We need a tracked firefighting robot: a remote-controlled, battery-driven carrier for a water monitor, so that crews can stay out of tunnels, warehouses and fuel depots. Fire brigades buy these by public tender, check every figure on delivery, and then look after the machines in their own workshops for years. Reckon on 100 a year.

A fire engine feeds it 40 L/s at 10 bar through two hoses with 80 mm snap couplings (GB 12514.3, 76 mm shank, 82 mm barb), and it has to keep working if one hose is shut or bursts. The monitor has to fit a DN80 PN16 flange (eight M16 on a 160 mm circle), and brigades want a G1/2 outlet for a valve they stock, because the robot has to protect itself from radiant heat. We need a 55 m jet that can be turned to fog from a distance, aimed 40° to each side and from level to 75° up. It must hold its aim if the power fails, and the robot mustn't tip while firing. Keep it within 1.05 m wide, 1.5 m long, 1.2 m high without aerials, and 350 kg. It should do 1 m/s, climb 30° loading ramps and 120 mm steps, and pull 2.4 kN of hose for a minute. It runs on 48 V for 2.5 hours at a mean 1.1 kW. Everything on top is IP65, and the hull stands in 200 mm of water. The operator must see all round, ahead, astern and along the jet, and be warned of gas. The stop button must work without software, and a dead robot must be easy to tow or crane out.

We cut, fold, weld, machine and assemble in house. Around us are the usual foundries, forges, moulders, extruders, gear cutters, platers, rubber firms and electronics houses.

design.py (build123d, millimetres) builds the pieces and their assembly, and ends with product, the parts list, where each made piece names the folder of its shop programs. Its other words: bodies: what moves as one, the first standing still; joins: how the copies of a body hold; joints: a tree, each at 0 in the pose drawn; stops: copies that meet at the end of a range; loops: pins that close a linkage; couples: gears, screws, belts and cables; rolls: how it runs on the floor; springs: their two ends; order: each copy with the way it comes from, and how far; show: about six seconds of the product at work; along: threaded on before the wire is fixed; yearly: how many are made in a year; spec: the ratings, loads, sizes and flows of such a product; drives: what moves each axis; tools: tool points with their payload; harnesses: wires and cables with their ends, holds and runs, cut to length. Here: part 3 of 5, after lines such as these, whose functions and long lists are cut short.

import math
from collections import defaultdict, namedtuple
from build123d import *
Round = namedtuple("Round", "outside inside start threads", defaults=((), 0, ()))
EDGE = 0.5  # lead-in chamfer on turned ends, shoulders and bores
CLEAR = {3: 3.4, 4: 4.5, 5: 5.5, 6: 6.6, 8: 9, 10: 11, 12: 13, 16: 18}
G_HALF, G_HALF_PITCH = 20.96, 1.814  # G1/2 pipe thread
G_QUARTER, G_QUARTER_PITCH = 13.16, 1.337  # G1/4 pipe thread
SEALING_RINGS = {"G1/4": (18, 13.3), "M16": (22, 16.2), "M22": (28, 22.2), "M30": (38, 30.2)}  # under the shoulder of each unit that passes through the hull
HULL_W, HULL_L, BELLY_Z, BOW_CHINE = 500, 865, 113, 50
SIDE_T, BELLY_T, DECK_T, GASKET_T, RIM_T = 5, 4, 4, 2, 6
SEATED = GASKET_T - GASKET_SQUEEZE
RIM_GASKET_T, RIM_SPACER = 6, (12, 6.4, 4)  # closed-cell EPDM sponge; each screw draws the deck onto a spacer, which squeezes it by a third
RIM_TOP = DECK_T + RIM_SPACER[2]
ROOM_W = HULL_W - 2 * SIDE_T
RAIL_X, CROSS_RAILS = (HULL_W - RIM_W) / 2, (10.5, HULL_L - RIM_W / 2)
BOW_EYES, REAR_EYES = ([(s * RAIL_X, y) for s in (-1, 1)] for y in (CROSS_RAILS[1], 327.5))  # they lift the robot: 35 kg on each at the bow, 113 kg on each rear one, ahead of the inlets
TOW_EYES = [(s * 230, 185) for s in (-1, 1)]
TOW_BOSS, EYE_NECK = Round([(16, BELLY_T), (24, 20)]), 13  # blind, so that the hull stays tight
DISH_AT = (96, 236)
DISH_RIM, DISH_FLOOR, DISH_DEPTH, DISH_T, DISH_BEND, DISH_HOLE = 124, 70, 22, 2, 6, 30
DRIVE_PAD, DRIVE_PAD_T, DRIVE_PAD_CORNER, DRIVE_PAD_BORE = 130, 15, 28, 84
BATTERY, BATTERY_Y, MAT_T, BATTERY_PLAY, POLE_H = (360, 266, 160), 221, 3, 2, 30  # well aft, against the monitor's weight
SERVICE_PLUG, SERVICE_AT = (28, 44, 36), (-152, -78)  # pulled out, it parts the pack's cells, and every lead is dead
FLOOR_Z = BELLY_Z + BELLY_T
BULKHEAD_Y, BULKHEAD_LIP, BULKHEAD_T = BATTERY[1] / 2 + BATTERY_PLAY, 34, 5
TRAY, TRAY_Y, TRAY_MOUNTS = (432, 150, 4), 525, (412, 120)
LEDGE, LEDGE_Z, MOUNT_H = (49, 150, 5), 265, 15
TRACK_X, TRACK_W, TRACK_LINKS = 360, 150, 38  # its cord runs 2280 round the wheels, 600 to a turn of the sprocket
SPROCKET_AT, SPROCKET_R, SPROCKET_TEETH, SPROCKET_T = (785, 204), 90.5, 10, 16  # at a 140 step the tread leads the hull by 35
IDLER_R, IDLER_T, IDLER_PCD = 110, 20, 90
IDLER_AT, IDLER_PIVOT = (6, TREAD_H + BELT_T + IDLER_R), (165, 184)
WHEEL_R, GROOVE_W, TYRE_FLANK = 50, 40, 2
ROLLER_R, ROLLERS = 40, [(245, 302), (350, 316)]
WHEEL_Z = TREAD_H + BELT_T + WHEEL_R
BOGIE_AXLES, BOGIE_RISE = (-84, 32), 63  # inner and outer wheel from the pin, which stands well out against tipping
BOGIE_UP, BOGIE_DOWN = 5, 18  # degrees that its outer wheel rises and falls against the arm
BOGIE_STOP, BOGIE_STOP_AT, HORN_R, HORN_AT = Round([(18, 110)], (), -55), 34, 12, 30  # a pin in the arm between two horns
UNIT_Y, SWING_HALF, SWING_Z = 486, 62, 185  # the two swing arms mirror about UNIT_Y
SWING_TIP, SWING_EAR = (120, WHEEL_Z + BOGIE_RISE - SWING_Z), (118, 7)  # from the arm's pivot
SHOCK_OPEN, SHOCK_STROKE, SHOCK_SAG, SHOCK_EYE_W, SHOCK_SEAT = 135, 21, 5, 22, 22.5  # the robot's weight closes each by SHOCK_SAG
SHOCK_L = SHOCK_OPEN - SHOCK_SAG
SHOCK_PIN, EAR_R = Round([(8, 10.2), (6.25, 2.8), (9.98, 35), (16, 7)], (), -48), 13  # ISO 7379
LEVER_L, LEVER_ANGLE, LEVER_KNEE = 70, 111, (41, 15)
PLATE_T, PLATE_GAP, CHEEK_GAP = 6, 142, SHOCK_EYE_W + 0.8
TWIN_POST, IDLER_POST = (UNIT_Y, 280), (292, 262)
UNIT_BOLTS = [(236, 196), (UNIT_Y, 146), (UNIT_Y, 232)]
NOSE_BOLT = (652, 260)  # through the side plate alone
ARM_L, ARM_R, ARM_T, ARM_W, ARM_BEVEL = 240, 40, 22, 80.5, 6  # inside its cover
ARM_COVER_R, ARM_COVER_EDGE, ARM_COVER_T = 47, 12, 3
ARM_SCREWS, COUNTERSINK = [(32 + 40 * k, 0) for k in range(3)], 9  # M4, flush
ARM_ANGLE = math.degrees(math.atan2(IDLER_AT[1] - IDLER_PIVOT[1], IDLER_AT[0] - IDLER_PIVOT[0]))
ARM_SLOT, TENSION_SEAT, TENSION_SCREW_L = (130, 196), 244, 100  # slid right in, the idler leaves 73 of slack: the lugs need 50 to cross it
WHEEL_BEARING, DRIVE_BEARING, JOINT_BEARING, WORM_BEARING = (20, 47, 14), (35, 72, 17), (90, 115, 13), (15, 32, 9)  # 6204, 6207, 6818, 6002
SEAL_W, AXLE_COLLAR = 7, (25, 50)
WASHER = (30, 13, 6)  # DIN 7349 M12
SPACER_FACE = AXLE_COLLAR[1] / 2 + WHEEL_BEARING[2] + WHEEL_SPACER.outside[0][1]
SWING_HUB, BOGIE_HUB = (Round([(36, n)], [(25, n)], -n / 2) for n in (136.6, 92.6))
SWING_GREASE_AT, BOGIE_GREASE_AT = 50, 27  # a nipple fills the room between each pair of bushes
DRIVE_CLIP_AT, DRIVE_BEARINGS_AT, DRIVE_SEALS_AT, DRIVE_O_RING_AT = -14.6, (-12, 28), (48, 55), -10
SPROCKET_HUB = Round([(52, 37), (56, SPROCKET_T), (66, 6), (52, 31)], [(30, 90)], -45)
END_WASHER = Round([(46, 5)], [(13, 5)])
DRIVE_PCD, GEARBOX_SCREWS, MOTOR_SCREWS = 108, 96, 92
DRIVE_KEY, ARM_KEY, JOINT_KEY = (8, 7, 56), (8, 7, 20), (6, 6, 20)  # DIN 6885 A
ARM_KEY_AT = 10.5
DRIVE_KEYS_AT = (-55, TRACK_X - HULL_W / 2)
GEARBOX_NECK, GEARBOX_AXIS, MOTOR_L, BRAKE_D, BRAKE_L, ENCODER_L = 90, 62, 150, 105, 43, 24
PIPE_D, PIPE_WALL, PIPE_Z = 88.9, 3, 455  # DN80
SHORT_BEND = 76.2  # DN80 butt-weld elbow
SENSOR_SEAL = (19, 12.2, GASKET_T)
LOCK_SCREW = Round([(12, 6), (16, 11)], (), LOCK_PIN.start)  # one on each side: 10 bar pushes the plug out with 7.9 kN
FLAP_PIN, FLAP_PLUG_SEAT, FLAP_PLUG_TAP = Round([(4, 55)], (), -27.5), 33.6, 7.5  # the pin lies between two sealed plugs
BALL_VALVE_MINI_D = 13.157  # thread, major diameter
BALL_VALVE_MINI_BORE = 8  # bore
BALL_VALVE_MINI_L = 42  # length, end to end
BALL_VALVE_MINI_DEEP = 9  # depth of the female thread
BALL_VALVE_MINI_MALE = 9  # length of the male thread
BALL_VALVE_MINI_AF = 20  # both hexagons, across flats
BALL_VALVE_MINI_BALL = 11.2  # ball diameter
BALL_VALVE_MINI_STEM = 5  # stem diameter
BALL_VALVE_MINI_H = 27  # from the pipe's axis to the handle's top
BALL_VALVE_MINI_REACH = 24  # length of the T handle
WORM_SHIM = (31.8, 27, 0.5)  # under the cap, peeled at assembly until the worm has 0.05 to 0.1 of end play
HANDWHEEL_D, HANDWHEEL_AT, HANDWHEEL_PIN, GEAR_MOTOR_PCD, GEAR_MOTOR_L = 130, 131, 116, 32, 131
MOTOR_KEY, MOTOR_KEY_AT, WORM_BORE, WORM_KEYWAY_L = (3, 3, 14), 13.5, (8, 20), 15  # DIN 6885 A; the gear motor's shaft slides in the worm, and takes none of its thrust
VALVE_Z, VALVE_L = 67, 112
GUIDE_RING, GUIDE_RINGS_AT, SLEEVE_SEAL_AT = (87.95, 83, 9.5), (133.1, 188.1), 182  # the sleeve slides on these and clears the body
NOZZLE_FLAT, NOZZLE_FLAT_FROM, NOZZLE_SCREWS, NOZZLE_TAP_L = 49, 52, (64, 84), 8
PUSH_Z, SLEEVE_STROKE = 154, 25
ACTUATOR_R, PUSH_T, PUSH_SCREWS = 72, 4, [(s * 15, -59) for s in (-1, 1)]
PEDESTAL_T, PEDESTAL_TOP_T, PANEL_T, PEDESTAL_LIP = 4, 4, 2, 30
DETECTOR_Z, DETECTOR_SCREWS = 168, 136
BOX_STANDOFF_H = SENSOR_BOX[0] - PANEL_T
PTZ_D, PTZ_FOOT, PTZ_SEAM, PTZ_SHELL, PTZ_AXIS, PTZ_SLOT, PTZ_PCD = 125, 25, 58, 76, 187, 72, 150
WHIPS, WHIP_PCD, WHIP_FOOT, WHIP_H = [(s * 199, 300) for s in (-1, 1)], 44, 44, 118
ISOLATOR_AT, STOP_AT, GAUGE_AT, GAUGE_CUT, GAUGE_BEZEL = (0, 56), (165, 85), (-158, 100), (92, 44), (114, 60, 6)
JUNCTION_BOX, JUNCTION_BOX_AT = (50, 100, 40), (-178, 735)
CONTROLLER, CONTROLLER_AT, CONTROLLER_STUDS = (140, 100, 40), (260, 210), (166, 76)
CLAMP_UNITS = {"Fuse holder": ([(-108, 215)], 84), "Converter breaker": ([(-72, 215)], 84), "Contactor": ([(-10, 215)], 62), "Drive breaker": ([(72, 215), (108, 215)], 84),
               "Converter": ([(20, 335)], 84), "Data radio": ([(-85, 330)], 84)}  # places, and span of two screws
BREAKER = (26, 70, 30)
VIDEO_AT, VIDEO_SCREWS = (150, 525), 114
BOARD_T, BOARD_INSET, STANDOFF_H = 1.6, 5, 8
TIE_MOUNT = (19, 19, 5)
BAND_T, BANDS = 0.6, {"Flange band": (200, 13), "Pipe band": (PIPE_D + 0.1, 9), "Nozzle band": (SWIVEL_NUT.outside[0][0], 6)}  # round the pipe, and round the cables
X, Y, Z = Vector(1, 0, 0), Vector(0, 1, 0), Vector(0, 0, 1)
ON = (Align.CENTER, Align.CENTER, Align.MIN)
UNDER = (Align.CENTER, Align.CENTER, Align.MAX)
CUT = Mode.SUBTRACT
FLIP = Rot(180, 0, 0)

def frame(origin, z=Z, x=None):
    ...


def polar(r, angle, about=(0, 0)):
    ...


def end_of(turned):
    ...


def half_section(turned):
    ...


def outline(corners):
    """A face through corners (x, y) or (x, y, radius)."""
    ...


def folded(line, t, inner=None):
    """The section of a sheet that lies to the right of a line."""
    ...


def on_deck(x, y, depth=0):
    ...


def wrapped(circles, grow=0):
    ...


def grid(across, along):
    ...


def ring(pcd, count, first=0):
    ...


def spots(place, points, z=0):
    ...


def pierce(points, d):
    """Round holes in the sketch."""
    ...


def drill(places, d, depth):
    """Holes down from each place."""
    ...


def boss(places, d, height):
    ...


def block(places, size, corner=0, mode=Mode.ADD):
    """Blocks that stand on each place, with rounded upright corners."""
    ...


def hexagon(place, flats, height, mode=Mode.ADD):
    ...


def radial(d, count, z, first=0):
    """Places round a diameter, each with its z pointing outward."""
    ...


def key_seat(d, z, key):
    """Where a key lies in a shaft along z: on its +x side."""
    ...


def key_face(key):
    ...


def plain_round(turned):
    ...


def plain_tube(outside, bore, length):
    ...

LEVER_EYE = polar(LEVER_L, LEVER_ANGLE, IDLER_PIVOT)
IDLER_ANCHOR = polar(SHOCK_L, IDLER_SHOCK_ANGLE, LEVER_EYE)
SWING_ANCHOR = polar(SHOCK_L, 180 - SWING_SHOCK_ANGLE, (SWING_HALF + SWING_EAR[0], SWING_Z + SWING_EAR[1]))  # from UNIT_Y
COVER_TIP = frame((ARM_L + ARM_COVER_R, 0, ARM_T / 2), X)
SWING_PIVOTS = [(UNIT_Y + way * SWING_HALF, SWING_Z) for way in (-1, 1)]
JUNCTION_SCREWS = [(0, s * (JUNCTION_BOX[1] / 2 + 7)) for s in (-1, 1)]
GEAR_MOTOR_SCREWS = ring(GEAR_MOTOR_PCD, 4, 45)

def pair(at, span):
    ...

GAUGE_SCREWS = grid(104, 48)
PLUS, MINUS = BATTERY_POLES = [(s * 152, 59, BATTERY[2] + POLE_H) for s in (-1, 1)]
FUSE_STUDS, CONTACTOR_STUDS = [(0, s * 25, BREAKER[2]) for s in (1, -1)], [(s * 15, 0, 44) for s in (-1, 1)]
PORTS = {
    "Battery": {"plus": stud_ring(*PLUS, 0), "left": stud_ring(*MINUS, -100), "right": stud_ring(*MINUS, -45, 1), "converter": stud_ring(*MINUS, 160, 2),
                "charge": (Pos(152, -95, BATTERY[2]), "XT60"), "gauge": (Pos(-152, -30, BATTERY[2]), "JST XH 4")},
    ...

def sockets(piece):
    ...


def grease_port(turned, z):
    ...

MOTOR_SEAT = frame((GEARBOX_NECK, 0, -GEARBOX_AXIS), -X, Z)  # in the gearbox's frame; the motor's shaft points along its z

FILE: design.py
def make_drive_rotor():
    with BuildPart() as rotor:
        revolve(half_section(Round([(8, 16), (14, BRAKE_L), (19, 20.1), (56, 109.8), (19, 55.1)], (), -MOTOR_L - BRAKE_L - 16)), Axis.Z)
        extrude(key_seat(19, 22, JOINT_KEY) * key_face(JOINT_KEY), JOINT_KEY[1])
    return rotor.part


def make_drive_brake():
    with BuildPart() as brake:
        revolve(half_section(Round([(BRAKE_D, 11), (BRAKE_D - 7, 2), (BRAKE_D, BRAKE_L - 13)], [(64, 6.2), (26, BRAKE_L - 6.2)])), Axis.Z)
    return brake.part


def make_brake_disc():
    return plain_round(Round([(60, 6), (24, 12)], [(14, 18)], 0.1))


def make_drive_encoder():
    with BuildPart() as encoder:
        revolve(half_section(Round([(50, ENCODER_L)])), Axis.Z)
        drill([FLIP], 8.1, 18)
    return encoder.part


def make_short_elbow():
    """Starts at the origin along z and turns toward +x."""
    with BuildPart() as bend:
        with BuildSketch():
            Circle(PIPE_D / 2)
            Circle(PIPE_D / 2 - PIPE_WALL, mode=CUT)
        revolve(axis=Axis((SHORT_BEND, 0, 0), Y), revolution_arc=90)
    return bend.part


def make_gear_motor():
    with BuildPart() as motor:  # encoder cap, motor, gearbox, centring boss
        revolve(half_section(Round([(38, 14), (42, 66), (39, 2), (42, 49), (25, 2.5)], (), -GEAR_MOTOR_L)), Axis.Z)
        drill(GEAR_MOTOR_SCREWS, 4, 8)
        drill([(0, 0, 2.5)], 8.1, 10.5)
    return motor.part


def make_gear_motor_shaft():
    with BuildPart() as shaft:
        revolve(half_section(Round([(7.98, 30)], (), -8)), Axis.Z)
        extrude(key_seat(WORM_BORE[0], MOTOR_KEY_AT, MOTOR_KEY) * key_face(MOTOR_KEY), MOTOR_KEY[1], mode=CUT)
    return shaft.part


def make_handwheel():
    with BuildPart() as wheel:
        revolve(Plane.XZ * outline([(HANDWHEEL_D / 2 - r, z, 7) for r, z in ((16, -10), (0, -10), (0, 10), (16, 10))]), Axis.Z)
        revolve(half_section(Round([(26, 31)], (), -21)), Axis.Z)
        with PolarLocations(HANDWHEEL_D / 4 - 2, 3, 60):
            Box(HANDWHEEL_D / 2 - 22, 14, 5)
        Hole(6.01)
        drill([frame((13, 0, HANDWHEEL_PIN - HANDWHEEL_AT), X)], 4, 26)
    return wheel.part


def make_grease_nipple():
    with BuildPart() as nipple:
        revolve(half_section(Round([(6, 9), (4.5, 3), (6.5, 2), (6.5, 4, 2)], (), -5)), Axis.Z)
        hexagon(Pos(), 7, 4)
    return nipple.part


def make_spray_valve():
    with BuildPart() as valve:
        hexagon(Pos(), 27, VALVE_L)
        block([(0, -8, 16)], (38, 56, 80), 6)  # coil
        boss([frame((0, -36, 34), -Y)], 16, 8)
        hexagon(frame((0, -36, 34), -Y), 20, 4)  # gland nut
        Hole(6)
        drill([FLIP, Pos(0, 0, VALVE_L)], G_HALF, 15)
    return valve.part


def make_ball_valve_mini_body():
    with BuildPart() as body:
        with BuildSketch(Plane.YZ.offset(BALL_VALVE_MINI_MALE - BALL_VALVE_MINI_L / 2)):
            Circle(BALL_VALVE_MINI_AF / 2 - 0.5)
        extrude(amount=BALL_VALVE_MINI_L - BALL_VALVE_MINI_MALE - 1)
        with BuildSketch(Plane.YZ.offset(BALL_VALVE_MINI_L / 2)):
            RegularPolygon(BALL_VALVE_MINI_AF / 2, 6, major_radius=False)
        extrude(amount=-BALL_VALVE_MINI_DEEP - 2)
        with BuildSketch(Plane.YZ.offset(BALL_VALVE_MINI_MALE - BALL_VALVE_MINI_L / 2)):  # a second hexagon, to screw the male end in
            RegularPolygon(BALL_VALVE_MINI_AF / 2, 6, major_radius=False)
        extrude(amount=5)
        with BuildSketch(Plane.YZ.offset(-BALL_VALVE_MINI_L / 2)):
            Circle(BALL_VALVE_MINI_D / 2)
        extrude(amount=BALL_VALVE_MINI_MALE + 1)
        chamfer(body.edges().group_by(Axis.X)[0], 0.06 * BALL_VALVE_MINI_D)
        Cylinder(BALL_VALVE_MINI_STEM / 2 + 2.5, 0.62 * BALL_VALVE_MINI_H, align=(Align.CENTER, Align.CENTER, Align.MIN))  # the stem's neck
        with Locations(Rotation(0, 90, 0)):
            Cylinder(BALL_VALVE_MINI_BORE / 2, BALL_VALVE_MINI_L, mode=Mode.SUBTRACT)
        with Locations(Location(((BALL_VALVE_MINI_L - BALL_VALVE_MINI_DEEP) / 2, 0, 0), (0, 90, 0))):
            Cylinder(BALL_VALVE_MINI_D / 2, BALL_VALVE_MINI_DEEP, mode=Mode.SUBTRACT)
        Sphere(BALL_VALVE_MINI_BALL / 2 + 0.15, mode=Mode.SUBTRACT)
        Cylinder(BALL_VALVE_MINI_STEM / 2 + 0.1, BALL_VALVE_MINI_H, align=(Align.CENTER, Align.CENTER, Align.MIN), mode=Mode.SUBTRACT)
    return body.part


def make_ball_valve_mini_handle():
    low = 0.62 * BALL_VALVE_MINI_H + 0.3
    with BuildPart() as handle:
        Sphere(BALL_VALVE_MINI_BALL / 2)
        Cylinder(BALL_VALVE_MINI_STEM / 2, low + 1, align=(Align.CENTER, Align.CENTER, Align.MIN))
        with Locations(Rotation(0, 90, 0)):
            Cylinder(BALL_VALVE_MINI_BORE / 2, BALL_VALVE_MINI_L, mode=Mode.SUBTRACT)
        with BuildSketch(Plane.XY.offset(low)):
            Circle(BALL_VALVE_MINI_STEM / 2 + 2.5)
            SlotOverall(BALL_VALVE_MINI_REACH, 5.5)
        extrude(amount=BALL_VALVE_MINI_H - low)
        fillet(handle.faces().sort_by(Axis.Z)[-1].edges(), 0.8)
        with Locations((0, 0, BALL_VALVE_MINI_H)):  # the screw that holds it on the stem
            Cylinder(2.2, 2.4, mode=Mode.SUBTRACT)
            with Locations((0, 0, -0.7)):
                Cylinder(2, 1.2)
                Box(2.6, 0.6, 1.4, mode=Mode.SUBTRACT)
    return handle.part


def make_screw_plug():
    with BuildPart() as plug:  # DIN 910
        boss([Pos()], 18, 3)
        hexagon(Pos(), 13, 9)
        neck(G_QUARTER, 8)
    return plug.part


def make_pattern_actuator():
    with BuildPart() as actuator:
        block([frame((0, -NOZZLE_FLAT, 81), -Y, X)], (30, 56, 4), 3)
        block([(0, -ACTUATOR_R + 2, 93)], (64, 36, 32), 6)  # gear case
        boss([(s * 19, -ACTUATOR_R, 30) for s in (-1, 1)], 25, 64)  # motor and end switches
        drill([(0, -ACTUATOR_R, 125)], 10.1, 2)
        drill([(0, -ACTUATOR_R, 123)], 14.1, SLEEVE_STROKE + 3)
        drill([frame((0, -NOZZLE_FLAT, z), Y) for z in NOZZLE_SCREWS], CLEAR[5], 4)
    return actuator.part


def make_actuator_rod():
    with BuildPart() as rod:
        boss([(0, -ACTUATOR_R, 95)], 10, PUSH_Z - PUSH_T - 95)
        boss([(0, -ACTUATOR_R, 95)], 14, 3)
        drill([(0, -ACTUATOR_R, PUSH_Z - PUSH_T)], 5, 10)
    return rod.part


def make_aiming_camera():
    with BuildPart() as camera:
        revolve(half_section(Round([(14, 8), (26, 34, 6), (34, 52)], (), -36)), Axis.Z)
        block([frame((0, -20, 0), Y, X)], (16, 42, 8), 2)
        drill([(0, 0, 30)], 26, 3)
        drill([frame((0, -20, s * 15), -Y) for s in (-1, 1)], 4, 7)
    return camera.part


def make_camera_foot():
    with BuildPart() as foot:
        revolve(half_section(Round([(168, 6), (134, 11), (138, PTZ_FOOT - 17)])), Axis.Z)
        drill(spots(Pos(), ring(PTZ_PCD, 4, 45), 6), CLEAR[4], 6)
        boss([FLIP], 16, 10)
    return foot.part


def make_camera_base():
    with BuildPart() as base:
        revolve(half_section(Round([(PTZ_D, PTZ_SEAM - PTZ_FOOT)], (), PTZ_FOOT)), Axis.Z)
        drill([(0, 0, PTZ_SEAM)], 40.1, 20)
    return base.part


def make_camera_fork():
    r = PTZ_D / 2
    with BuildPart() as fork:
        revolve(Plane.XZ * outline([(0, PTZ_SEAM - 20), (20, PTZ_SEAM - 20), (20, PTZ_SEAM + 1), (r, PTZ_SEAM + 1), (r, PTZ_AXIS + r, r - 0.5), (0, PTZ_AXIS + r)]), Axis.Z)
        extrude(Plane.XZ * wrapped([((0, PTZ_AXIS - 30), PTZ_SLOT / 2), ((0, PTZ_AXIS + r), PTZ_SLOT / 2)]), PTZ_D, both=True, mode=CUT)
        with Locations(frame((0, 0, PTZ_AXIS), X)):
            Cylinder(r - 6, PTZ_SLOT, mode=CUT)
            Cylinder(8.05, PTZ_SLOT + 20, mode=CUT)
        revolve(Plane.XZ * outline([(r, PTZ_SHELL - 1), (r - 1, PTZ_SHELL), (r, PTZ_SHELL + 1)]), Axis.Z, mode=CUT)  # seam between the shell and its turntable
        drill([frame((s * 46, -r, z), -Y) for s in (-1, 1) for z in (PTZ_AXIS - 55, PTZ_AXIS - 5)], 6, 28)  # screw wells of the shell
    return fork.part


def make_camera_head():
    r = PTZ_D / 2 - 2
    with BuildPart() as head:
        Sphere(r, rotation=(0, 90, 0))
        Box(PTZ_SLOT - 2, PTZ_D, PTZ_D, mode=Mode.INTERSECT)
        Cylinder(8, PTZ_SLOT + 19.8, rotation=(0, 90, 0))
        drill([frame((0, r, 0), Y)], 46, 9)  # window
        drill([frame((s * 27, -r, 40), -Y) for s in (-1, 1)], 6, 32)  # screw wells of the back cover
    return head.part


def neck(d, length):
    """The threaded neck by which a unit stands in its panel."""
    boss([FLIP], d, length)


def make_rear_camera():
    with BuildPart() as camera:
        block([Pos()], (84, 54, 52), 8)
        extrude(folded([(-43.5, 4), (-43.5, 28.5), (43.5, 28.5), (43.5, 4)], 2, 7.5), 60)  # sun hood
        block([(0, 0, 49)], (70, 38, 3), 4, CUT)
        boss([(0, 0, 49)], 18, 2)
        boss(spots(Pos(), grid(32, 18) + grid(56, 18), 49), 10, 2)  # lamps
        neck(16, 12)
    return camera.part


def make_status_lamp():
    with BuildPart() as lamp:
        revolve(Plane.XZ * outline([(0, 0), (26, 0), (26, 18, 9), (0, 18)]), Axis.Z)
        neck(22, 22)
    return lamp.part


def make_gas_detector():
    with BuildPart() as detector:  # y is up
        revolve(half_section(Round([(100, 8), (112, 44), (106, 3), (118, 24), (118, 96, 12), (70, 4)])), Axis.Z)
        block([Pos()], (DETECTOR_SCREWS + 18, 24, 6), 8)
        boss([frame((0, 30, 28), X * s) for s in (-1, 1)], 40, 68)  # conduit entries
        for s in (-1, 1):
            hexagon(frame((s * 68, 30, 28), X * s), 30, 8)
        boss([frame((0, 0, 32), -Y)], 32, 80)
        boss([frame((0, -72, 32), -Y)], 48, 76)  # sensor head
        drill([(s * DETECTOR_SCREWS / 2, 0, 6) for s in (-1, 1)], CLEAR[4], 6)
        neck(16, 10)
    return detector.part


def make_alarm_body():
    return plain_round(Round([(16, 10), (26, 18), (20, 4), (24, 14), (22, 2), (24, 50)], (), -10))


def make_alarm_lens():
    with BuildPart() as lens:
        revolve(Plane.XZ * outline([(0, 88), (15, 88), (15, 120, 6), (0, 120)]), Axis.Z)
    return lens.part


def make_climate_probe():
    return plain_round(Round([(16, 12), (22, 6), (14, 36)], (), -12))


def make_grommet():
    return plain_round(Round([(20, 22, 2), (20, PEDESTAL_T), (25, 2)], [(15, PEDESTAL_T + 4)], -PEDESTAL_T - 2))


def make_whip_base():
    coils = [(17, 21, 1.5), (21, 1), (21, 17, 1.5)] * 13
    with BuildPart() as base:
        revolve(half_section(Round([(15, 14), (24, 24), (21, 8), *coils, (22, 26), (22, 10, 8)], (), -14)), Axis.Z)
        block([Pos()], (WHIP_FOOT, WHIP_FOOT, 4), 5)
        drill(spots(Pos(), ring(WHIP_PCD, 4, 45), 4), CLEAR[4], 4)
        drill([(0, 0, WHIP_H)], 6, 12)
    return base.part


def whip(below, above):
    """A steel whip with a loading coil between two lengths."""
    return plain_round(Round([(6, 10), (9, 36), (3, below), (8, 48), (2.2, above), (4, 6)], (), -10))


def make_data_whip():
    return whip(410, 142)


def make_video_whip():
    return whip(360, 326)


def make_head_lamp():
    with BuildPart() as lamp:
        block([frame((0, -22, 96), Y, X)], (78, 74, 50), 8)
        block([frame((x, -22, 96), Y, X) for x in range(-25, 26, 10)], (4, 60, 8), mode=CUT)  # cooling fins
        block([frame((0, 25, 96), Y, X)], (66, 62, 3), 5, CUT)
        boss(spots(frame((0, 25, 96), Y, X), grid(30, 28)), 24, 2)
        extrude(Plane.XZ * folded([(42, 104), (42, 44), (-42, 44), (-42, 104)], 3), 12, both=True)  # stirrup
        boss([frame((s * 42, 0, 96), X * s) for s in (-1, 1)], 12, 5)
        boss([Pos()], 24, 44)
        neck(16, 14)
    return lamp.part


def make_bow_camera():
    with BuildPart() as camera:
        boss([Pos()], 30, 24)
        boss([frame((0, -25, 42), Y)], 46, 70)
        drill([frame((0, 45, 42), Y)], 36, 4)
        neck(16, 14)
    return camera.part


def make_sonar():
    return plain_round(Round([(30, 40), (38, 5), (26, 2)], (), -40))


def make_isolator():
    with BuildPart() as switch:
        block([Pos()], (52, 52, 8), 6)
        revolve(half_section(Round([(44, 38, 18)], (), 8)), Axis.Z)
        block([(0, 0, 26)], (12, 42, 16), 4)
        neck(22, 14)
    return switch.part


def make_isolator_block():
    with BuildPart() as contacts:
        block([(0, 0, -40)], (50, 40, 36), 5)
        drill([(0, 0, -DECK_T)], 22, 11)
        boss([place * FLIP for place, _ in PORTS["Isolator block"].values()], 13, 3)
    return contacts.part


def make_stop_button():
    with BuildPart() as button:
        revolve(Plane.XZ * outline([(0, 0), (15, 0), (15, 10), (10, 10), (10, 18), (20, 18), (20, 30, 7), (0, 30)]), Axis.Z)
        neck(22, 14)
    return button.part


def make_stop_contacts():
    with BuildPart() as contacts:
        block([(0, 0, -40)], (30, 40, 36), 3)
        drill([(0, 0, -DECK_T)], 22, 11)
    return contacts.part


def make_charge_gauge():
    with BuildPart() as gauge:
        block([Pos()], GAUGE_BEZEL, 4)
        block([(0, 0, 5)], (92, 40, 1), 2, CUT)
        block([(0, 0, -24)], (GAUGE_CUT[0] - 0.6, GAUGE_CUT[1] - 0.6, 24), 2)
        drill(spots(Pos(), GAUGE_SCREWS, 6), CLEAR[3], 6)
    return gauge.part


def make_charge_socket():
    with BuildPart() as socket:
        revolve(half_section(Round([(30, 22), (50, 4), (42, 3), (48, 14), (14, 5)], (), -22)), Axis.Z)
        drill(spots(Pos(), ring(52, 8), 21), 9, 14)  # grip of the cap
    return socket.part


def deck_socket(thread, barrel):
    with BuildPart() as socket:
        hexagon(Pos(), SEALING_RINGS[f"M{thread}"][0], 4)
        boss([Pos()], barrel, 14)
        neck(thread, 12)
    return socket.part


def make_deck_socket():
    return deck_socket(16, 14)


def make_pedestal_socket():
    return deck_socket(22, 23)


def make_vent_valve():
    with BuildPart() as valve:  # the membrane lies under a splash cap
        revolve(half_section(Round([(30, 22), (42, 8)], (), -12)), Axis.Z)
        hexagon(Pos(), 41, 6)
        drill([Pos(0, 0, -12) * FLIP], 24, 22)
        drill(radial(30, 6, 8), 3, 4)
    return valve.part


def cased(piece, size, span=None, studs=()):
    """A box with a screw ear at each end."""
    span = span or CLAMP_UNITS[piece][1]
    with BuildPart() as unit:
        block([Pos()], size, 4)
        block([Pos()], (24, span + 12, 4), 4)
        drill(spots(Pos(), pair((0, 0), span), 4), CLEAR[4], 4)
        sockets(piece)
        for at in studs:
            boss([at], 6, 12)
    return unit.part


def make_junction_box():
    return cased("Junction box", JUNCTION_BOX, 2 * JUNCTION_SCREWS[1][1])


def make_fuse_holder():
    return cased("Fuse holder", BREAKER, studs=FUSE_STUDS)


def make_breaker():
    return cased("Drive breaker", BREAKER, studs=FUSE_STUDS)


def make_contactor():
    return cased("Contactor", (56, 46, 44), studs=CONTACTOR_STUDS)


def make_converter():
    return cased("Converter", (110, 70, 30))


def make_data_radio():
    return cased("Data radio", (56, 70, 22))


def make_video_unit():
    return cased("Video unit", (80, 100, 26), VIDEO_SCREWS)


def make_motor_controller():
    with BuildPart() as controller:  # x is forward, z away from the wall
        block([Pos()], CONTROLLER, 4)
        block([Pos()], (CONTROLLER_STUDS[0] + 18, CONTROLLER[1], 5), 4)
        drill(spots(Pos(), grid(*CONTROLLER_STUDS), 5), 7.8, 5)
        sockets("Motor controller")
    return controller.part


def make_battery():
    with BuildPart() as battery:
        block([Pos()], BATTERY, 8)
        boss([(x, y, BATTERY[2]) for x, y, _ in BATTERY_POLES], 18, POLE_H)
        boss(BATTERY_POLES, 6, 14)
        sockets("Battery")
        block([(*SERVICE_AT, BATTERY[2] - SERVICE_PLUG[2] / 2)], SERVICE_PLUG, 4, CUT)
    return battery.part


def make_service_plug():
    width, length, height = SERVICE_PLUG
    with BuildPart() as plug:
        block([(0, 0, -height / 2)], SERVICE_PLUG, 4)
        block([(0, 0, height / 2)], (width + 8, length + 8, 5), 6)  # grip
    return plug.part


def make_pressure_sensor():
    with BuildPart() as sensor:
        revolve(half_section(Round([(12, 10), (22, 32)], (), -10)), Axis.Z)
        hexagon(Pos(), 24, 8)
    return sensor.part


def make_sensor_seal():
    return plain_tube(*SENSOR_SEAL)


def make_sealing_ring(size):
    return plain_tube(*SEALING_RINGS[size], GASKET_T)


def make_rim_spacer():
    return plain_tube(*RIM_SPACER)


def make_worm_shim():
    return plain_tube(*WORM_SHIM)


def make_rubber_mount():
    with BuildPart() as mount:
        boss([Pos()], 15, MOUNT_H)
        neck(4, 5)
        drill([(0, 0, MOUNT_H)], 4, 6)
    return mount.part


def standoff(d, flats, height):
    with BuildPart() as post:
        hexagon(Pos(), flats, height)
        neck(d, d + 2)
        drill([(0, 0, height)], d, 2 * d)
    return post.part


def make_standoff():
    return standoff(3, 5.5, STANDOFF_H)


def make_box_standoff():
    return standoff(4, 7, BOX_STANDOFF_H)


def make_tie_mount():
    with BuildPart() as mount:  # the cable lies along x
        block([Pos()], TIE_MOUNT, 2)
        block([(0, 0, 1.5)], (5.5, TIE_MOUNT[1], 2), mode=CUT)
    return mount.part


def cable_band(name):
    pipe, cables = BANDS[name]
    loops = [((0, 0), pipe), (((pipe + cables) / 2 + BAND_T, 0), cables)]
    with BuildPart() as band:
        with BuildSketch():
            for centre, d in loops:
                with Locations(centre):
                    Circle(d / 2 + 1.2 * BAND_T)
            for centre, d in loops:
                pierce([centre], d)
        extrude(amount=2.4, both=True)
    return band.part


def make_flange_band():
    return cable_band("Flange band")


def make_pipe_band():
    return cable_band("Pipe band")


def make_nozzle_band():
    return cable_band("Nozzle band")


def make_weld_stud():
    return plain_round(Round([(7.5, 0.8), (6, 15.2)]))


# ======== Standard parts

CAP_HEAD = {3: 5.5, 4: 7, 5: 8.5, 6: 10, 8: 13, 12: 18}
BUTTON_HEAD = {3: 5.7, 4: 7.6, 5: 9.5, 6: 10.5, 8: 14}
SPANNER = {6: 10, 8: 13, 10: 16, 12: 18, 16: 24}


def make_cap_screw(d, length):
    with BuildPart() as screw:
        boss([Pos()], CAP_HEAD[d], d)
        neck(d, length)
        hexagon(Pos(0, 0, d / 2), 0.8 * d, d, CUT)
    return screw.part


def make_button_screw(d, length):
    with BuildPart() as screw:
        Cone(BUTTON_HEAD[d] / 2, 0.4 * d, 0.55 * d, align=ON)
        neck(d, length)
        hexagon(Pos(0, 0, 0.2 * d), 0.6 * d, d, CUT)
    return screw.part


def make_flange_screw(d, length):
    with BuildPart() as screw:  # button head with a captive washer
        boss([Pos()], 2.75 * d, 2)
        with Locations((0, 0, 2)):
            add(make_button_screw(d, length + 2))
    return screw.part


def make_hex_bolt(d, length):
    with BuildPart() as bolt:
        hexagon(Pos(), SPANNER[d], 0.625 * d)
        neck(d, length)
    return bolt.part


def make_countersunk_screw(d, length):
    with BuildPart() as screw:
        Cone(d / 2, 1.12 * d, 0.62 * d, align=UNDER)
        neck(d, length)
        hexagon(FLIP, 0.625 * d, 0.45 * d, CUT)
    return screw.part


def make_lock_screw():
    with BuildPart() as screw:
        revolve(half_section(LOCK_SCREW), Axis.Z)
        hexagon(Pos(0, 0, end_of(LOCK_SCREW)) * FLIP, 8, 6.4, CUT)
    return screw.part


def make_flap_pin():
    return plain_round(FLAP_PIN)


def make_shock_pin():
    with BuildPart() as screw:
        revolve(half_section(SHOCK_PIN), Axis.Z)
        hexagon(Pos(0, 0, end_of(SHOCK_PIN)) * FLIP, 5, 4.2, CUT)
    return screw.part


def make_set_screw(d, length):
    with BuildPart() as screw:
        neck(d, length)
        hexagon(FLIP, d / 2, d / 2, CUT)
    return screw.part


def make_locknut(d):
    with BuildPart() as nut:
        hexagon(Pos(), SPANNER[d], 0.9 * d)
        boss([Pos()], SPANNER[d] - 1, 1.2 * d)
        Hole(d / 2)
    return nut.part


def make_washer():
    return plain_tube(*WASHER)


def make_panel_nut(d):
    with BuildPart() as nut:
        hexagon(Pos(), d + 5, 4)
        Hole(d / 2)
    return nut.part


def make_eye_bolt(d):
    with BuildPart() as bolt:
        boss([Pos()], 2.5 * d, 0.75 * d)
        with Locations(frame((0, 0, 2.3 * d), Y)):
            Torus(1.75 * d, d / 2)
        neck(d, EYE_NECK)
    return bolt.part


def make_key(key):
    with BuildPart() as piece:
        extrude(key_face(key), key[1])
    return piece.part


def make_inner_ring(bearing):
    bore, outside, width = bearing
    return plain_tube(bore + 0.32 * (outside - bore), bore, width)


def make_outer_ring(bearing):
    bore, outside, width = bearing
    land = outside - 0.3 * (outside - bore)
    return plain_round(Round([(outside, width)], [(land, 0.5), (bore + 0.32 * (outside - bore) + 0.1, width - 1), (land, 0.5)]))


def ball_row(bearing, play=0, mode=Mode.ADD):
    """The balls, which hold the two rings together, as one ring."""
    bore, outside, _ = bearing
    Torus((bore + outside) / 4, 0.14 * (outside - bore) + play, mode=mode)


def make_ring_with_balls(bearing):
    with BuildPart() as inner:
        add(make_inner_ring(bearing))
        with Locations((0, 0, bearing[2] / 2)):
            ball_row(bearing)
    return inner.part


def make_ring_with_raceway(bearing):
    with BuildPart() as outer:
        add(make_outer_ring(bearing))
        with Locations((0, 0, bearing[2] / 2)):
            ball_row(bearing, 0.05, CUT)
    return outer.part


def make_o_ring(bore, cord):
    with BuildPart() as seal:
        Torus((bore + cord) / 2, cord / 2)
    return seal.part


def lip_seal(shaft, outside):
    with BuildPart() as seal:
        r, R = shaft / 2, outside / 2 + 0.1
        revolve(Plane.XZ * outline([(R, 0), (R, SEAL_W), (r + 0.5, SEAL_W), (r - 0.2, 2), (r + 1.5, 1), (r + 2, 5), (R - 1.5, 5), (R - 1.5, 0)]), Axis.Z)
    return seal.part


def make_drive_seal():
    return lip_seal(35, 52)


def make_wheel_seal():
    return lip_seal(28, 47)


def make_worm_seal():
    return lip_seal(15, 26)


def make_circlip():
    with BuildPart() as clip:  # DIN 471, 90 x 3
        add(plain_tube(101, 86.5, 3))
        block([(47, 0, 0)], (12, 6, 3), mode=CUT)
    return clip.part


def make_guide_ring():
    with BuildPart() as band:
        add(plain_tube(*GUIDE_RING))
        block([(GUIDE_RING[1] / 2, 0, 0)], (12, 2, GUIDE_RING[2]), mode=CUT)
    return band.part


def make_drive_circlip():
    with BuildPart() as clip:  # DIN 472, 72 x 2.5
        add(plain_tube(75, 64, 2.5))
        block([(35, 0, 0)], (12, 16, 2.5), mode=CUT)
    return clip.part


def make_spring_pin():
    return plain_tube(4, 2.4, 26)


# ======== Where each copy stands, what it moves with, and the order in which it goes in
# Every thread without a locknut is set in anaerobic sealant, which locks it and seals it where it passes the hull or a waterway.
# Every O-ring, bush and worm mesh goes together with waterproof grease.
# Keys are tapped into P9 seats, which are drawn at the key's own width

PLACES, BODIES, MOUNTS = defaultdict(list), defaultdict(list, hull=[]), {}
JOINS, JOINTS, STOPS, LOOPS, COUPLES, SPRINGS, DRIVES, ORDER = ([] for _ in range(8))
SIDES = {"left": -1, "right": 1}


def point(place, *local):
    return [round(v, 4) for v in (place * Pos(*local)).position]


def way(place, local=Z):
    return [round(v, 6) for v in (place * Pos(local)).position - place.position]


def join(these, those, kind):
    these, those = ([v] if isinstance(v, str) else v for v in (these, those))
    JOINS.extend([a, b, kind] for a, b in zip(these, those * len(these)))


def hinge(name, on, moves, place, axis=Z, kind="hinge", **words):
    JOINTS.append({"name": name, "type": kind, "on": on, "moves": moves, "at": point(place), "axis": way(place, axis), **words})


def copy(piece, place, body):
    PLACES[piece].append(place)
    BODIES[body].append(f"{piece}-{len(PLACES[piece])}")
    return BODIES[body][-1]


class Group:
    """A sub-assembly. Each piece comes in from its own z unless `come` says otherwise, in its own frame."""

    def __init__(self, name, body="hull"):
        self.name, self.body, self.steps = name, body, []

    def step(self, names, place, come=Z * 40, **words):
        if isinstance(come, list):
            words["path"] = [way(place, move) for move in come]
        elif "in_place" not in words:
            words.update({"from": way(place, come.normalized()), "travel": come.length})
        self.steps.append({"put": names, **words})
        return list(names)

    def one(self, piece, place, come=Z * 40, body=None, **words):
        return self.step([copy(piece, place, body or self.body)], place, come, **words)[0]

    def each(self, piece, places, come=Z * 40, body=None):
        if all(way(p) == way(places[0]) for p in places):
            return self.step([copy(piece, p, body or self.body) for p in places], places[0], come)
        return [self.one(piece, p, come, body) for p in places]

    def unit(self, parts, place, come=Z * 40, **words):
        """The parts of one bought unit: (piece, body) or (piece, body, place in the unit)."""
        return self.step([copy(p[0], place * p[2] if p[2:] else place, p[1]) for p in parts], place, come, **words)

    def screws(self, piece, places, body=None):
        return self.each(piece, places, Z * (int(piece.rpartition("x")[2]) + 2), body)

    def bearing(self, name, place, come, shaft, seat):
        """shaft, seat: (the copy that the ring is pressed to, or None where it slides; body)."""
        rings = self.unit([(f"{name} inner ring", shaft[1]), (f"{name} outer ring", seat[1])], place, come)
        JOINS.extend([name, on, "press"] for name, (on, _) in zip(rings, (shaft, seat)) if on)

    def panel_unit(self, piece, place, thread, wall, come=Z * 45, nut=Z * 40):
        name = self.one(piece, place, come)
        self.one(f"Panel nut M{thread}", place * Pos(0, 0, -wall) * FLIP, nut)
        return name

    def sealed(self, size, place):
        """Lays a sealing ring, and gives the place of the shoulder that squeezes it."""
        self.one(f"Sealing ring {size}", place)
        return place * Pos(0, 0, SEATED)

    def hull_unit(self, piece, place, thread, wall, **ways):
        return self.panel_unit(piece, self.sealed(f"M{thread}", place), thread, wall + SEATED, **ways)

    def tie_mounts(self, on, **places):
        for name, place in places.items():
            MOUNTS[name] = self.one("Tie mount", place)
            join(MOUNTS[name], on, "glue")

    def take(self, group, come, place=Pos(), **words):
        ORDER.append({"group": group.name, "steps": group.steps})
        self.step(["@" + group.name], place, come, **words)


def across(side, w, at, out=1, turn=0):
    """A place in a track unit whose z points outward (or inward), and whose x is `turn` degrees up from forward."""
    return frame((side * (TRACK_X + w), *at), X * side * out, (0, *polar(1, turn)))


def both(side, w, at, turn=0):
    return [across(side, s * w, at, s, turn) for s in (-1, 1)]

def weld_hull():
    hull, wall = Group("hull weldment"), HULL_W / 2 - TRACK_X
    belly = hull.one("Belly", Pos())
    bulkheads = [hull.one("Bulkhead", Pos(0, BATTERY_Y + s * BULKHEAD_Y, FLOOR_Z) * Rot(0, 0, 90 - 90 * s), Z * 300) for s in (-1, 1)]
    join(bulkheads + [hull.one("Socket dish", frame((DISH_AT[0], DISH_DEPTH - EDGE, DISH_AT[1]), -Y), Z * 30)], belly, "weld")
    join(hull.each("Tow boss", [frame((x, 0, z), Y) for x, z in TOW_EYES]), belly, "weld")
    for s in (-1, 1):
        join([belly, *bulkheads], hull.one("Battery stop", frame((s * (BATTERY[0] / 2 + BATTERY_PLAY), BATTERY_Y, FLOOR_Z), X * s, Y * s), Y * 300), "weld")
    walls = []
    for label, side in SIDES.items():
        flank = Group(f"{label} hull side")
        walls.append(flank.one("Hull side", across(side, wall - SIDE_T / 2, (0, 0), side)))
        fittings = flank.each("Hull boss", [across(side, wall, at) for at in UNIT_BOLTS + [NOSE_BOLT]])
        fittings += [flank.one("Drive pad", across(side, wall - SIDE_T, SPROCKET_AT, -1)), flank.one("Tray ledge", frame((side * ROOM_W / 2, TRAY_Y, LEDGE_Z), Z, X * side), -X * 40)]
        fittings += flank.each("Weld stud", spots(controller_place(side), grid(*CONTROLLER_STUDS)))
        join(fittings, walls[-1], "weld")
        hull.take(flank, X * side * 80)
    join(walls, belly, "weld")  # TIG, sealed all round
    rails = []
    for (label, side), *eyes in zip(SIDES.items(), BOW_EYES, REAR_EYES):
        rim = Group(f"{label} rail")
        rails.append(rim.one("Side rail", Pos(side * RAIL_X, 0)))
        join(rim.each("Eye boss", [on_deck(*eye) for eye in eyes]), rails[-1], "weld")
        hull.take(rim, Z * 40)
    join(walls, rails, "weld")  # clamped to the side's laser-cut edge, which sets its folds
    for cross in hull.each("Cross rail", [on_deck(0, y, RIM_TOP) for y in CROSS_RAILS]):
        join([belly, *rails], cross, "weld")  # dressed flush under the gasket
    return hull


def controller_place(side):
    return frame((side * ROOM_W / 2, *CONTROLLER_AT), -X * side, Y)


def gearbox_place(side):
    return frame((side * (ROOM_W / 2 - DRIVE_PAD_T), *SPROCKET_AT), X * side, -Y)


def fit_drive(robot, label, side):
    body, rotor, at = f"{label} sprocket", f"{label} rotor", frame((side * HULL_W / 2, *SPROCKET_AT), X * side, -Y)
    spindle, carrier = Group(f"{label} spindle", body), Group(f"{label} bearing unit")
    shaft, housing = spindle.one("Drive shaft", at), carrier.one("Drive housing", at)
    for z, come in zip(DRIVE_BEARINGS_AT, (-Z * 100, Z * 135)):
        spindle.bearing("Drive bearing", at * Pos(0, 0, z), come, (shaft, body), (None, "hull"))
    carrier.take(spindle, -Z * 180, at)
    join(carrier.one("Drive circlip", at * Pos(0, 0, DRIVE_CLIP_AT), -Z * 90), housing, "snap")
    inner, outer = (at * Pos(0, 0, z) for z in DRIVE_SEALS_AT)  # back to back: the outer seal's lip faces the water
    join([carrier.one("Drive seal", inner, Z * 115), carrier.one("Drive seal", outer * Pos(0, 0, SEAL_W) * FLIP, -Z * 115)], housing, "press")
    carrier.one("O-ring 79x3", at * Pos(0, 0, DRIVE_O_RING_AT), -Z * 90)
    join([carrier.one("Drive key", at * key_seat(30, z, DRIVE_KEY), Z * 10, body) for z in DRIVE_KEYS_AT], shaft, "press")
    robot.take(carrier, Z * 100, at)
    robot.screws("Cap screw M8x30", spots(at, ring(DRIVE_PCD, 6), 12))

    drive, box = Group(f"{label} geared motor"), gearbox_place(side)
    _, output, pinion = drive.unit([("Gearbox case", "hull"), ("Gearbox output", body), ("Gearbox input", rotor, MOTOR_SEAT)], box)
    tail = Pos(0, 0, -MOTOR_L) * FLIP
    motor = drive.unit([("Drive motor", "hull"), ("Drive rotor", rotor), ("Drive brake", "hull", tail), ("Brake disc", rotor, tail), ("Drive encoder", "hull", tail * Pos(0, 0, BRAKE_L))], box * MOTOR_SEAT, -Z * 45)
    drive.screws("Cap screw M8x20", spots(box * MOTOR_SEAT * FLIP, grid(MOTOR_SCREWS, MOTOR_SCREWS), 12))
    robot.take(drive, [-X * side * 76, -Y * 20, Z * 300])
    robot.each("Cap screw M8x20", spots(box * FLIP, grid(GEARBOX_SCREWS, GEARBOX_SCREWS), 10), [Z * 135, X * 60])

    wheel = Group(f"{label} sprocket weldment", body)
    hub = wheel.one("Sprocket hub", across(side, 0, SPROCKET_AT, 1, 180))
    teeth = wheel.one("Sprocket", across(side, 0, SPROCKET_AT), -Z * 60)
    join(teeth, hub, "weld")
    robot.take(wheel, Z * 100, at)
    end = across(side, end_of(SPROCKET_HUB), SPROCKET_AT)
    robot.one("End washer", end, body=body)
    robot.screws("Hex bolt M12x30", [end * Pos(0, 0, end_of(END_WASHER))], body)

    hinge(f"{label} track", "hull", body, across(side, 0, SPROCKET_AT, -side))
    hinge(f"{label} motor", "hull", rotor, box * MOTOR_SEAT)
    COUPLES.append({"follows": f"{label} motor", "drive": f"{label} track", "ratio": 24 * side, "between": [pinion, output], "unit": True})
    # 3.2 N m at 3000 rpm through 24:1 at 94%; both tracks pull 1.5 kN without end, and 3 kN for a minute
    DRIVES.append({"joint": f"{label} track", "by": motor[:2], "rated": 72, "peak": 144, "speed": 750, "brake": True})
    return teeth


def build_wheel(name, side, at, hub, axle, carrier, spacers, turn=0):
    """A wheel on its two bearings and its fixed axle, and the copy that the track runs on."""
    wheel, middle = Group(name, name), across(side, 0, at, 1, turn)
    seat = wheel.one(hub, middle)
    tyres = wheel.each("Tyre", both(side, GROOVE_W / 2, at), Z * 55) if hub == "Wheel hub" else []
    join(tyres, seat, "overmould")
    shaft = wheel.one(axle, middle, Z * 160, carrier)
    for place, spacer in zip(both(side, AXLE_COLLAR[1] / 2, at), spacers):
        wheel.bearing("Wheel bearing", place, Z * 82, (None, carrier), (seat, name))
        join(wheel.one("Wheel seal", place * Pos(0, 0, WHEEL_BEARING[2]), Z * 68), seat, "press")
        wheel.one(spacer, place * Pos(0, 0, WHEEL_BEARING[2]), Z * 68, carrier)
    hinge(name, carrier, name, across(side, 0, at, -side))
    return wheel, tyres[0] if tyres else seat


def swing_of(pivot, eye, anchor):
    """Degrees that an arm falls and rises until its shock absorber is open and closed."""
    a, b = math.dist(pivot, eye), math.dist(pivot, anchor)
    angle = lambda c: math.degrees(math.acos((a * a + b * b - c * c) / (2 * a * b)))
    return [math.trunc(100 * (angle(SHOCK_L) - angle(length))) / 100 for length in (SHOCK_OPEN, SHOCK_OPEN - SHOCK_STROKE)]


def fit_shock(unit, side, station, arm, pivot, eye, anchor, rise):
    case, rod = f"{arm} shock", f"{arm} shock rod"
    at = frame((side * TRACK_X, *anchor), (0, eye[0] - anchor[0], eye[1] - anchor[1]), X if eye[0] > anchor[0] else -X)
    parts = unit.unit([(f"{station} shock body", case), (f"{station} shock rod", rod), (f"{station} shock spring", "hull", Pos(0, 0, SHOCK_SEAT))], at, Z * 160)  # the spring is rigid with neither half: it stretches between their seats
    pin_shock(unit, side, anchor, "hull")
    swing = swing_of(pivot, eye, anchor)
    hinge(arm, "hull", arm, across(side, 0, pivot, side * rise), range=swing)
    hinge(case, "hull", case, across(side, 0, anchor, side), range=[-15, 15])
    hinge(rod, case, rod, at, kind="slide", range=[SHOCK_SAG - SHOCK_STROKE, SHOCK_SAG])
    LOOPS.append({"between": [rod, arm], "at": point(at, 0, 0, SHOCK_L), "axis": [1, 0, 0]})
    STOPS.extend({"joint": arm, "at": end, "between": parts[:2]} for end in swing)
    SPRINGS.append({"copy": parts[2], "from": [case, point(at, 0, 0, SHOCK_SEAT)], "to": [rod, point(at, 0, 0, SHOCK_L - SHOCK_SEAT)]})
    return swing


def pin_shock(unit, side, at, body, *onward):
    """The eye and both cheeks ride on the screw's ground shoulder, against which the nut is tightened."""
    head = across(side, CHEEK_GAP / 2 + PLATE_T, at)
    unit.one("Shock pin", head, Z * 55, body)
    unit.one("Locknut M8", head * Pos(0, 0, -SHOCK_PIN.outside[2][1]) * FLIP, [Z * 16, *onward], body)


def build_bogie(name, side, ahead, tyres):
    """A swing arm with its bogie and two wheels; `ahead` is 1 for the leading arm and -1 for the trailing one."""
    arm, bogie = f"{name} arm", f"{name} bogie"
    pivot = (UNIT_Y + ahead * SWING_HALF, SWING_Z)
    tip = (pivot[0] + ahead * SWING_TIP[0], SWING_Z + SWING_TIP[1])
    weldment = Group(f"{arm} weldment", arm)
    cheeks = [weldment.one("Swing cheek", across(side, -(CHEEK_GAP + PLATE_T) / 2, pivot, side * ahead, 90 - 90 * ahead))]
    seats = [across(side, 0, pivot, 1, -90), across(side, 0, tip, 1, 90 - 80 * ahead)]
    hubs = [weldment.one(piece, seat, Z * 90) for piece, seat in zip(("Swing hub", "Bogie hub"), seats)]
    cheeks.append(weldment.one("Swing cheek", across(side, (CHEEK_GAP + PLATE_T) / 2, pivot, side * ahead, 90 - 90 * ahead), Z * side * ahead * 70))
    stop = weldment.one("Bogie stop", across(side, 0, (tip[0], tip[1] + BOGIE_STOP_AT)), Z * 130)
    join(cheeks, stop, "weld")
    group = Group(bogie, bogie)
    group.take(weldment, Z * 40)
    for hub, turned, at in zip(hubs, (SWING_HUB, BOGIE_HUB), (pivot, tip)):
        join(cheeks, hub, "weld")
        join(group.each("Swing bush", both(side, end_of(turned), at), Z * 20, arm), hub, "press")
    group.each("Grease nipple", [seats[0] * grease_port(SWING_HUB, SWING_GREASE_AT), seats[1] * grease_port(BOGIE_HUB, BOGIE_GREASE_AT)], Z * 20, arm)
    group.one("Bogie pin", across(side, 0, tip), Z * 130)
    axles = [(tip[0] + ahead * u, WHEEL_Z) for u in BOGIE_AXLES[::ahead]]
    group.one("Bogie plate", across(side, -SPACER_FACE - PLATE_T / 2, tip, side * ahead, 90 - 90 * ahead), -Z * side * ahead * 30)
    for k, at in enumerate(axles):
        wheel, tyre = build_wheel(f"{name} wheel {k + 1}", side, at, "Wheel hub", "Wheel axle", bogie, ["Wheel spacer"] * 2)
        tyres[wheel.name] = [tyre]
        group.take(wheel, X * side * 150)
    plate = group.one("Bogie plate", across(side, SPACER_FACE + PLATE_T / 2, tip, side * ahead, 90 - 90 * ahead), Z * side * ahead * 30)
    STOPS.extend({"joint": bogie, "at": ahead * end, "between": [plate, stop]} for end in (BOGIE_UP, -BOGIE_DOWN))
    for s in (-1, 1):
        group.each("Locknut M12", [across(side, s * (SPACER_FACE + PLATE_T), at, s) for at in axles + [tip]], Z * 20)
    return group, pivot, tip


def build_track_unit(label, side, treads):
    arm, face, cheek = f"{label} idler arm", PLATE_GAP / 2 + PLATE_T, (CHEEK_GAP + PLATE_T) / 2
    rack = Group(f"{label} side plate weldment")
    plate = rack.one("Side plate", across(side, PLATE_T / 2 - face, (0, 0), side))
    for lug, at in (("Twin lug", TWIN_POST), ("Idler lug", IDLER_POST)):
        post = rack.one("Anchor post", across(side, 0, at))
        join([plate] + [rack.one(lug, across(side, s * cheek, at, side), Z * side * 100) for s in (-1, 1)], post, "weld")
    unit = Group(f"{label} track unit")
    unit.take(rack, Z * 40)
    join(unit.one("Idler bush", across(side, -PLATE_GAP / 2, IDLER_PIVOT, -1)), plate, "press")

    unit.each("Pivot pin", [across(side, 0, at) for at in SWING_PIVOTS])
    unit.screws("Flange screw M8x16", [across(side, -face, at, -1) for at in SWING_PIVOTS])
    for end, ahead in (("rear", -1), ("front", 1)):
        name = f"{label} {end}"
        bogie, pivot, tip = build_bogie(name, side, ahead, treads)
        ear = (pivot[0] + ahead * SWING_EAR[0], SWING_Z + SWING_EAR[1])
        swing = fit_shock(unit, side, end.title(), f"{name} arm", pivot, ear, (UNIT_Y + ahead * SWING_ANCHOR[0], SWING_ANCHOR[1]), ahead)
        unit.take(bogie, X * side * 160, turn={"at": [0, *pivot], "axis": [1, 0, 0], "angle": -20 * ahead})
        pin_shock(unit, side, ear, f"{name} arm", Vector(90, -200 * side))
        hinge(f"{name} bogie", f"{name} arm", f"{name} bogie", across(side, 0, tip, side), range=sorted([ahead * BOGIE_UP, -ahead * BOGIE_DOWN]),
              holds_by="load", after={f"{name} arm": swing[1]})  # the ground rocks it at any height of the arm, bending the track with it

    for k, at in enumerate(ROLLERS):
        roller, seat = build_wheel(f"{label} roller {k + 1}", side, at, "Return roller", "Roller axle", "hull", ["Roller spacer", "Wheel spacer"])
        treads[roller.name] = [seat]
        for group, place in ((roller, across(side, SPACER_FACE, at)), (unit, across(side, -face, at, -1))):
            if group is unit:
                unit.take(roller, X * side * 190)
            group.one("Washer", place, Z * 25, "hull")
            group.one("Locknut M12", place * Pos(0, 0, WASHER[2]), Z * 25, "hull")

    fit_shock(unit, side, "Idler", arm, IDLER_PIVOT, LEVER_EYE, IDLER_ANCHOR, -1)  # after the rollers, whose rims can't pass its spring
    lever = Group(f"{label} idler lever", arm)
    shaft = lever.one("Idler shaft", across(side, 0, IDLER_PIVOT, 1, ARM_ANGLE))
    join([lever.one("Lever cheek", across(side, s * cheek, IDLER_PIVOT, side, LEVER_ANGLE), Z * side * s * 100) for s in (-1, 1)], shaft, "weld")
    unit.take(lever, X * side * 200, turn={"at": [0, *IDLER_PIVOT], "axis": [1, 0, 0], "angle": 30})
    pin_shock(unit, side, LEVER_EYE, arm)

    unit.each("Spacer tube", [across(side, 0, at) for at in UNIT_BOLTS], Z * 160)
    guard = unit.one("Track guard", across(side, face - PLATE_T / 2, (0, 0), side), Z * side * 40)
    join(unit.one("Idler bush", across(side, PLATE_GAP / 2, IDLER_PIVOT)), guard, "press")
    unit.screws("Flange screw M8x16", [across(side, face, at) for at in SWING_PIVOTS + [TWIN_POST, IDLER_POST]])

    idler, _ = build_wheel(f"{label} idler", side, IDLER_AT, "Idler hub", "Idler axle", arm, ["Idler spacer"] * 2, ARM_ANGLE)
    treads[idler.name] = idler.each("Idler disc", both(side, GROOVE_W / 2, IDLER_AT, ARM_ANGLE), Z * 90)
    inner, outer = (spots(at, ring(IDLER_PCD, 4, 45)) for at in both(side, GROOVE_W / 2 + IDLER_T, IDLER_AT, ARM_ANGLE))
    idler.screws("Cap screw M8x90", outer)
    idler.each("Locknut M8", inner, Z * 15)
    for k, at in enumerate(both(side, ARM_W, IDLER_PIVOT, ARM_ANGLE)):
        if k:
            unit.take(idler, X * side * 200)
        join(unit.each("Arm key", [at * Rot(0, 0, turn) * key_seat(30, ARM_KEY_AT, ARM_KEY) for turn in (0, 180)], Z * 10, arm), shaft, "press")
        unit.one("Idler arm", at, Z * 30, arm)
        unit.one("Set screw M8x20", at * frame((-38, 0, ARM_T / 2), -X), Z * 34, arm)
    unit.each("Tension screw", [at * frame((TENSION_SEAT, 0, ARM_T / 2), X) for at in both(side, ARM_W, IDLER_PIVOT, ARM_ANGLE)], Z * 150, arm)
    covers = []
    for piece, at in zip(("Inner arm cover", "Arm cover"), both(side, ARM_W, IDLER_PIVOT, ARM_ANGLE)):
        covers.append(unit.one(piece, at, body=arm))
        unit.screws("Countersunk screw M4x12", spots(at, ARM_SCREWS, ARM_T + ARM_COVER_T), arm)
    join(unit.one("Hole plug", place_of(covers[0]) * COVER_TIP, Z * 10, arm), covers[0], "press")
    return unit


def fit_running_gear(robot, label, side):
    sprocket, treads = fit_drive(robot, label, side), {}
    robot.take(build_track_unit(label, side, treads), X * side * 220)
    for bolt, seats in (("Hex bolt M12x180", [across(side, PLATE_GAP / 2 + PLATE_T, at) for at in UNIT_BOLTS]), ("Hex bolt M12x30", [across(side, -PLATE_GAP / 2, NOSE_BOLT)])):
        robot.each("Washer", seats, Z * 190)
        robot.each(bolt, [seat * Pos(0, 0, WASHER[2]) for seat in seats], Z * 190)
    track = robot.one("Track", across(side, 0, (0, 0), side), in_place="wound")
    for wheel, (rim, *_) in treads.items():
        COUPLES.append({"follows": wheel, "drive": f"{label} track", "between": [rim, sprocket], "belt": track})
